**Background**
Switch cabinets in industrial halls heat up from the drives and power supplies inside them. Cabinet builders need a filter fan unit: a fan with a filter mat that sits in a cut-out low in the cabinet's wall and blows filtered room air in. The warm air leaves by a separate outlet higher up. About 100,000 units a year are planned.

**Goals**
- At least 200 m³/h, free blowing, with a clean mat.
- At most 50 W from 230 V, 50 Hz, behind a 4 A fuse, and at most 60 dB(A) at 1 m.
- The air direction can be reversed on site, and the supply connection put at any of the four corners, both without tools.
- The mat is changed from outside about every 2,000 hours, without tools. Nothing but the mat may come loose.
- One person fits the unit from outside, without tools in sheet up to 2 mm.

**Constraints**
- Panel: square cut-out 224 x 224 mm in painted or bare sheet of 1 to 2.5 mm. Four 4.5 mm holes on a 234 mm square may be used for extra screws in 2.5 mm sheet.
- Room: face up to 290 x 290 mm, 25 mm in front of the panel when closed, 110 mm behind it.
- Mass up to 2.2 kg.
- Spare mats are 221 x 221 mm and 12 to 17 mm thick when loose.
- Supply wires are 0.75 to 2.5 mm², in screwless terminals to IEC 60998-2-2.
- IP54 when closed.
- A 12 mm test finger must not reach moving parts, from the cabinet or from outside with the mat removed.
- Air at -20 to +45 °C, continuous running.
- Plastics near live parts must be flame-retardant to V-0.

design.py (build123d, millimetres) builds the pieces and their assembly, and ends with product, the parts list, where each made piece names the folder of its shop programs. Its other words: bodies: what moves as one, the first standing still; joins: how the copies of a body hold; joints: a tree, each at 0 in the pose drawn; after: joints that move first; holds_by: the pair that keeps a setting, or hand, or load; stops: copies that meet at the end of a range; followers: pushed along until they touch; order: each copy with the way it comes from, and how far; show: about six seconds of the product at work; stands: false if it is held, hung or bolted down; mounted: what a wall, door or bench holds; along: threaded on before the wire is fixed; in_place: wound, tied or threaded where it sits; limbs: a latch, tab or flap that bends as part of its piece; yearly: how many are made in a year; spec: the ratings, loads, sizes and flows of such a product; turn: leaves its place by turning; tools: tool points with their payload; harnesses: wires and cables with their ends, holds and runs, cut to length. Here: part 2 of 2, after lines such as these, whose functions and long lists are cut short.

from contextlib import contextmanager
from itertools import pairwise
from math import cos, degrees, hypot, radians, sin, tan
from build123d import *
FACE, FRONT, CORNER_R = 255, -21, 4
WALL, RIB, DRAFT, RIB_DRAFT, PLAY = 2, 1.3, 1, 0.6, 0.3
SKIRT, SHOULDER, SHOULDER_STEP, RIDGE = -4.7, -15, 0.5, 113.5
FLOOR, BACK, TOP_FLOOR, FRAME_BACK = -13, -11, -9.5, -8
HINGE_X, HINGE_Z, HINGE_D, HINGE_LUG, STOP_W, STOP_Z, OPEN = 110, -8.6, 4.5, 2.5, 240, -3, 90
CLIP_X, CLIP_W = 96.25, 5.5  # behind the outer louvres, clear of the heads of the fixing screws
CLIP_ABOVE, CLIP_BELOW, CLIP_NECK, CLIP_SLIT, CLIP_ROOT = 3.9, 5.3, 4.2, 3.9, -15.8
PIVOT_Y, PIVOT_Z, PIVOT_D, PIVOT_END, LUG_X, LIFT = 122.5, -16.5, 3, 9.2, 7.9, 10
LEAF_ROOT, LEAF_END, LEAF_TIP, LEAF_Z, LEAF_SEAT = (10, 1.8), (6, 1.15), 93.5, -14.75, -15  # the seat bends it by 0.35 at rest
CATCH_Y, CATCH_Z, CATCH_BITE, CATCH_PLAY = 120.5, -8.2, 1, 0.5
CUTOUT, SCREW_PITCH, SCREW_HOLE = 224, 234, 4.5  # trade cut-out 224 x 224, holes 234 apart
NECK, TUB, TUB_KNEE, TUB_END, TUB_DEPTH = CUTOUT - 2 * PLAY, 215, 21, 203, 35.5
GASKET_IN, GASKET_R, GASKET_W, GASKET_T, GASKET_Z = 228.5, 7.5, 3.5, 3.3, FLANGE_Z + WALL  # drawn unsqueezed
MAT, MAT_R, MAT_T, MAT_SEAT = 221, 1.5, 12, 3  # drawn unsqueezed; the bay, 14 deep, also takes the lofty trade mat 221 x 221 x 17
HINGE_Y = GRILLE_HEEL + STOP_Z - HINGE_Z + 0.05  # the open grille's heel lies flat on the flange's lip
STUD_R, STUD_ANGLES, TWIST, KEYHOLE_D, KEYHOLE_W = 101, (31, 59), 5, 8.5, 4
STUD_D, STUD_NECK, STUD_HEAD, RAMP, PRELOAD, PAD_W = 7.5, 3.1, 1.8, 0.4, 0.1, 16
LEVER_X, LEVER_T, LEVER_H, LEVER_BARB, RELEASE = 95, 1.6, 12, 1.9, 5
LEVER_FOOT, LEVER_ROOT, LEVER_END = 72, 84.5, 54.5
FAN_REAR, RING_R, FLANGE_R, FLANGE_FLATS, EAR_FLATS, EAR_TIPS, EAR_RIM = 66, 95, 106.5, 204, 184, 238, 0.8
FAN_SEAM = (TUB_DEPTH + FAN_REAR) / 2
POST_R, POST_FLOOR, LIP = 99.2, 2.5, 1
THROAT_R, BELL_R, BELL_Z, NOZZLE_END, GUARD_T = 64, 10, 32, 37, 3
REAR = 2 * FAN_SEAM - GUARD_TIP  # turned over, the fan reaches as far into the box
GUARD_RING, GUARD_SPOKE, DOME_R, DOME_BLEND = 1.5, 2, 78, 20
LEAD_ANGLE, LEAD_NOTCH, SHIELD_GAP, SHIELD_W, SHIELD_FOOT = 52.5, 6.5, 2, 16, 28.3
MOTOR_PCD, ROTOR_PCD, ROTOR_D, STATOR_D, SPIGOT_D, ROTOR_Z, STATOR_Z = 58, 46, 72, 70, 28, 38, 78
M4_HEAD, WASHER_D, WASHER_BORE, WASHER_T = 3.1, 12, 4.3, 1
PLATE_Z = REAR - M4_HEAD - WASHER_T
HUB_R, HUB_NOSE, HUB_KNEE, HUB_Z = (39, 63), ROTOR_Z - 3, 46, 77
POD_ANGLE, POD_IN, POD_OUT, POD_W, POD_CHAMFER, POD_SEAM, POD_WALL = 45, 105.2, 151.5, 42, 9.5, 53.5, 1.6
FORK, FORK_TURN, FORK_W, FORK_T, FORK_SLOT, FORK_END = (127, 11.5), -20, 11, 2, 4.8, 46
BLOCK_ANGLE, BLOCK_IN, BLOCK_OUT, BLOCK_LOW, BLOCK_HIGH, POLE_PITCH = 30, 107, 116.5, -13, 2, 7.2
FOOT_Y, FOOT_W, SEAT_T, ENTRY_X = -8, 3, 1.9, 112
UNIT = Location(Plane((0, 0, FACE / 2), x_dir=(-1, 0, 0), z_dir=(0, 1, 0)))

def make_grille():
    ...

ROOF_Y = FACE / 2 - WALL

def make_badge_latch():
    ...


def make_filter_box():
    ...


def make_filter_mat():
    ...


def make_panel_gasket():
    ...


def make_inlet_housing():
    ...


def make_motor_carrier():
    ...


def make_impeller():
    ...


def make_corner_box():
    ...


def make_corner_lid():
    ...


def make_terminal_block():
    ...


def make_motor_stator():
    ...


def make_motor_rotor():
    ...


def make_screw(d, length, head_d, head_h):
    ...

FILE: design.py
def make_washer():
    with BuildPart() as washer:
        Cylinder(WASHER_D / 2, WASHER_T, align=(Align.CENTER, Align.CENTER, Align.MIN))
        Hole(WASHER_BORE / 2)
    return washer.part


def at(x, y, z, angle=0):
    """A point of the pieces' frame, turned about the fan's axis, in the product's frame."""
    return list((UNIT * Rot(Z=angle) * Pos(x, y, z)).position)


def way(x, y, z, angle=0):
    return list(Vector(at(x, y, z, angle)) - UNIT.position)


if __name__ == "__main__":
    motor_screw, hub_screw, housing_screw = make_screw(4, 10, 8, M4_HEAD), make_screw(4, 8, 8, M4_HEAD), make_screw(3.5, 13, 6.6, 2.9)
    washer = make_washer()
    assembly = Compound(children=[
        UNIT * make_filter_box(),  # Filter box-1
        UNIT * Pos(Z=GASKET_Z) * make_panel_gasket(),  # Panel gasket-1
        UNIT * Pos(Z=MAT_SEAT - MAT_T) * make_filter_mat(),  # Filter mat-1
        UNIT * make_grille(),  # Grille-1
        UNIT * make_badge_latch(),  # Badge latch-1
        UNIT * make_inlet_housing(),  # Inlet housing-1
        UNIT * make_motor_carrier(),  # Motor carrier-1
        UNIT * make_motor_stator(),  # Motor stator-1
        UNIT * make_motor_rotor(),  # Motor rotor-1
        UNIT * make_impeller(),  # Impeller-1
        UNIT * Rot(Z=POD_ANGLE) * make_corner_box(),  # Corner box-1
        UNIT * Rot(Z=POD_ANGLE) * make_corner_lid(),  # Corner lid-1
        UNIT * Rot(Z=BLOCK_ANGLE) * Pos(Z=FAN_SEAM) * make_terminal_block(),  # Terminal block-1
        *[UNIT * place * Pos(Z=PLATE_Z + WASHER_T) * motor_screw for place in PolarLocations(MOTOR_PCD / 2, 4)],  # Motor screw
        *[UNIT * place * Pos(Z=HUB_NOSE - WASHER_T) * Rot(X=180) * hub_screw for place in PolarLocations(ROTOR_PCD / 2, 4)],  # Hub screw
        *[UNIT * place * Pos(Z=z) * washer for pcd, z in ((MOTOR_PCD, PLATE_Z), (ROTOR_PCD, HUB_NOSE - WASHER_T)) for place in PolarLocations(pcd / 2, 4)],  # Washer
        *[UNIT * place * Pos(Z=FAN_SEAM + POST_FLOOR) * housing_screw for place in PolarLocations(POST_R, 4, 45)],  # Housing screw
    ])

GREY, BLACK = "#e0e1de plastic", "#232325 plastic"
MOTOR = "external-rotor shaded-pole motor 230 V 50 Hz 43 W with ball bearings and thermal protector"
MOTOR_SCREWS, HUB_SCREWS, HOUSING_SCREWS = ([f"{name} screw-{k}" for k in (1, 2, 3, 4)] for name in ("Motor", "Hub", "Housing"))
WASHERS = [f"Washer-{k}" for k in range(1, 9)]
UNLOCKED = TWIST + degrees((KEYHOLE_D - STUD_D) / 2 / STUD_R)
FORWARD, BACKWARD = [0, -1, 0], [0, 1, 0]


def tapped(pcd, z0, z1):
    return [{"male": False, "d": 4, "pitch": 0.7, "from": [p.position.X, p.position.Y, z0], "to": [p.position.X, p.position.Y, z1]}
            for p in PolarLocations(pcd / 2, 4)]


product = {
    "name": "Enclosure filter fan 255 mm, 230 V",
    "yearly": 100000,
    "pieces": {
        "Grille": {"folder": "grille", "material": "PC-ABS V0", "finish": GREY},
        "Badge latch": {"folder": "badge_latch", "material": "PC-ABS V0", "finish": GREY},
        "Filter box": {"folder": "filter_box", "material": "PC-ABS V0", "finish": GREY},
        "Filter mat": {"folder": "filter_mat", "material": "felt", "finish": "#8c8c8a felt"},
        "Panel gasket": {"folder": "panel_gasket", "material": "cast polyurethane", "finish": "dark grey foam"},
        "Inlet housing": {"folder": "inlet_housing", "material": "PA6-GF30 V0", "finish": BLACK},
        "Motor carrier": {"folder": "motor_carrier", "material": "PA6-GF30 V0", "finish": BLACK},
        "Impeller": {"folder": "impeller", "material": "PA6-GF30 V0", "finish": BLACK},
        "Corner box": {"folder": "corner_box", "material": "PC-ABS V0", "finish": BLACK},
        "Corner lid": {"folder": "corner_lid", "material": "PC-ABS V0", "finish": BLACK},
        "Terminal block": {"bought": "3-pole spring terminal block 450 V 16 A, 0.75 to 2.5 mm2", "material": "PA6 V0", "finish": "white plastic", "grams": 9},
        "Motor stator": {"bought": MOTOR, "material": "steel", "finish": "aluminium", "grams": 550,
                         "threads": tapped(MOTOR_PCD, PLATE_Z - GUARD_T, PLATE_Z - GUARD_T - 8)},
        "Motor rotor": {"bought": MOTOR, "material": "steel", "finish": "black paint", "grams": 350, "threads": tapped(ROTOR_PCD, ROTOR_Z, ROTOR_Z + 5.5)},
        "Motor screw": {"bought": "ISO7045 M4x10 with DIN 267-28 locking patch"},
        "Hub screw": {"bought": "ISO7045 M4x8 with DIN 267-28 locking patch"},
        "Washer": {"bought": "ISO7093 M4 large washer", "material": "steel", "finish": "zinc steel", "grams": 0.8},
        "Housing screw": {"bought": "TAPPING 3.5x13"},
    },
    "bodies": {
        "box": ["Filter box-1", "Panel gasket-1", "Filter mat-1"],
        "grille": ["Grille-1"],
        "badge": ["Badge latch-1"],
        "fan": ["Inlet housing-1", "Motor carrier-1", "Motor stator-1", "Corner box-1", "Corner lid-1", "Terminal block-1", *MOTOR_SCREWS, *WASHERS[:4], *HOUSING_SCREWS],
        "rotor": ["Motor rotor-1", "Impeller-1", *HUB_SCREWS, *WASHERS[4:]],
    },
    "joins": [["Panel gasket-1", "Filter box-1", "glue"], ["Corner lid-1", "Corner box-1", "snap"]],
    "joints": [
        {"name": "open", "type": "hinge", "on": "box", "moves": "grille", "at": at(0, HINGE_Y, HINGE_Z), "axis": [1, 0, 0],
         "range": [0, OPEN], "after": {"lift": LIFT}, "holds_by": ["Badge latch-1", "Filter box-1"]},
        {"name": "lift", "type": "hinge", "on": "grille", "moves": "badge", "at": at(0, PIVOT_Y, PIVOT_Z), "axis": [-1, 0, 0], "range": [0, LIFT]},
        # Unlocked, the fan lifts off its studs and goes back in any quarter turn, either way round; only the twist is a joint
        {"name": "bayonet", "type": "hinge", "on": "box", "moves": "fan", "at": at(0, 0, TUB_DEPTH), "axis": BACKWARD,
         "range": [0, UNLOCKED], "after": {"release": RELEASE}, "holds_by": ["Filter box-1", "Inlet housing-1"]},
        {"name": "spin", "type": "hinge", "on": "fan", "moves": "rotor", "at": at(0, 0, STATOR_Z), "axis": BACKWARD},
    ],
    "stops": [
        {"joint": "open", "at": 0, "between": ["Grille-1", "Filter box-1"]},
        {"joint": "open", "at": OPEN, "between": ["Grille-1", "Filter box-1"]},
        {"joint": "lift", "at": 0, "between": ["Badge latch-1", "Grille-1"]},
        {"joint": "lift", "at": LIFT, "between": ["Badge latch-1", "Grille-1"]},
        {"joint": "bayonet", "at": 0, "between": ["Inlet housing-1", "Filter box-1"]},
        {"joint": "bayonet", "at": UNLOCKED, "between": ["Inlet housing-1", "Filter box-1"]},
    ],
    "limbs": [
        {"name": "leaf", "of": "Badge latch-1", "box": [[-LUG_X, LEAF_TIP - 1, PIVOT_Z], [LUG_X, ROOF_Y - 1, FLOOR]],
         "at": at(0, ROOF_Y - 1, LEAF_Z), "axis": [1, 0, 0], "range": [0, LIFT + 1]},
        {"name": "release", "of": "Inlet housing-1", "at": at(-LEVER_X - LEVER_T / 2, 0.2 - LEVER_ROOT, TUB_DEPTH), "axis": FORWARD, "range": [0, RELEASE],
         "box": [[-LEVER_X - 5, 0.2 - LEVER_ROOT, TUB_DEPTH - 1], [0.5 - LEVER_X, 1 - LEVER_END, TUB_DEPTH + LEVER_H + 1]]},
        *[{"name": f"{side} clip", "of": "Grille-1", "at": at(x, HINGE_Y + CLIP_ABOVE - 0.8, CLIP_ROOT + 0.2), "axis": [1, 0, 0], "range": [0, 2.2],
           "box": [[x - CLIP_W / 2 - 0.1, HINGE_Y, CLIP_ROOT + 0.2], [x + CLIP_W / 2 + 0.1, HINGE_Y + CLIP_ABOVE + 0.1, SKIRT]]}
          for side, x in (("left", CLIP_X), ("right", -CLIP_X))],
    ],
    "followers": [{"joint": "leaf", "between": ["leaf", "Grille-1"], "toward": -1}],
    "harnesses": [{
        "name": "Motor leads", "after": "Terminal block-1",
        "ends": {"motor": {"on": "Motor stator-1", "by": "lead", "at": at(STATOR_D / 2, 0, PLATE_Z - 7, LEAD_ANGLE), "out": way(1, 0, 0, LEAD_ANGLE),
                           "row": way(0, 1, 0, LEAD_ANGLE), "pitch": 2.4},
                 "block": {"on": "Terminal block-1", "by": "spring", "at": at(ENTRY_X, BLOCK_HIGH, FAN_SEAM, BLOCK_ANGLE), "out": way(0, 1, 0, BLOCK_ANGLE),
                           "row": BACKWARD, "pitch": POLE_PITCH}},
        "holds": {"plate": {"tie": "Motor carrier-1", "at": at(55.5, 0, PLATE_Z - 6, LEAD_ANGLE), "along": way(1, 0, 0, LEAD_ANGLE)},
                  "spoke": {"tie": "Motor carrier-1", "at": at(85.1, 0, 70.2, LEAD_ANGLE), "along": way(RING_R - DOME_R, 0, FAN_REAR - PLATE_Z, LEAD_ANGLE)},
                  "fork": {"by": "Corner box-1", "at": at(*FORK, POD_SEAM, POD_ANGLE), "along": way(1, 0, 0, POD_ANGLE + FORK_TURN)}},
        "runs": [{"via": ["motor", 21, "plate", 38, "spoke", 50, at(RING_R, 0, POD_SEAM + 5, LEAD_ANGLE), at(POD_IN + 2, 0, POD_SEAM, LEAD_ANGLE), "fork"], "cover": "sleeve"},
                 ["fork", 58, *[at(x, y, FAN_SEAM, POD_ANGLE) for x, y in ((134, 3), (125, -6), (113, -13))], "block"]],
        "wires": [["L", "motor.1", "block.1", "0.75 mm2 brown", 0.27], ["N", "motor.2", "block.2", "0.75 mm2 blue", 0.27],
                  ["PE", "motor.3", "block.3", "0.75 mm2 green-yellow"]]}],
    "order": [
        {"put": ["Filter box-1"]},
        {"put": ["Panel gasket-1"], "in_place": "poured"},
        {"group": "fan", "steps": [
            {"put": ["Motor carrier-1"]},
            {"put": ["Motor stator-1", "Motor rotor-1"], "from": FORWARD, "travel": 70},
            {"put": WASHERS[:4], "from": BACKWARD, "travel": 5},
            {"put": MOTOR_SCREWS, "from": BACKWARD, "travel": 14},
            {"put": ["Corner box-1"], "from": FORWARD, "travel": 35},
            {"put": ["Terminal block-1"], "from": FORWARD, "travel": 30},
            {"put": ["Impeller-1"], "from": FORWARD, "travel": 55},
            {"put": WASHERS[4:], "from": FORWARD, "travel": 10},
            {"put": HUB_SCREWS, "from": FORWARD, "travel": 25},
            {"put": ["Inlet housing-1"], "from": FORWARD, "travel": 35},
            {"put": HOUSING_SCREWS, "from": BACKWARD, "travel": 30},
            {"put": ["Corner lid-1"], "from": FORWARD, "travel": 55}]},
        {"put": ["@fan"], "turn": {"at": at(0, 0, 0), "axis": BACKWARD, "angle": TWIST}, "from": BACKWARD, "travel": 35},
        {"put": ["Filter mat-1"], "from": FORWARD, "travel": 20},
        {"group": "front", "steps": [
            {"put": ["Grille-1"]},
            {"put": ["Badge latch-1"], "path": [[0, 0, 3.2], [0, -25, 0]]}]},
        # The hooks go up behind the catch, then the grille's foot is pressed onto the hinge bar
        {"put": ["@front"], "turn": {"at": at(0, CATCH_Y + WALL, HINGE_Z - 27), "axis": [-1, 0, 0], "angle": 2}, "path": [[0, 0, -0.3], [0, -15, 0]]},
    ],
    "show": [
        {"move": {"lift": LIFT}, "seconds": 0.5},
        {"move": {"open": OPEN}, "seconds": 1.3},
        {"move": {"open": 0}, "seconds": 1.2},
        {"move": {"lift": 0}, "seconds": 0.3},
        {"move": {"spin": 1800}, "seconds": 3, "steady": True},
    ],
    "stands": False,
    "mounted": ["Filter box-1"],
    "spec": {"size": [FACE, REAR - FRONT, FACE], "grams": 1800, "volts": 230, "amps": 0.27, "hz": 50, "watts": 43, "watts_lost": 32, "ka": 1.5,
             "cooling": "AF", "ip": "IP54",
             "mates": [["Filter box-1", f"holes {SCREW_PITCH}"], ["Filter box-1", f"panel cut-out {CUTOUT} x {CUTOUT}"]],
             "swap": {"pull": FORWARD, "grip": "Badge latch-1", "release": "lift", "live": False, "tools": False},  # of the mat
             "flows": [{"of": "air", "bar": 0.001, "in": at(0, -45, MAT_SEAT + 3), "out": at(0, -63, PLATE_Z - 5)}]},
}
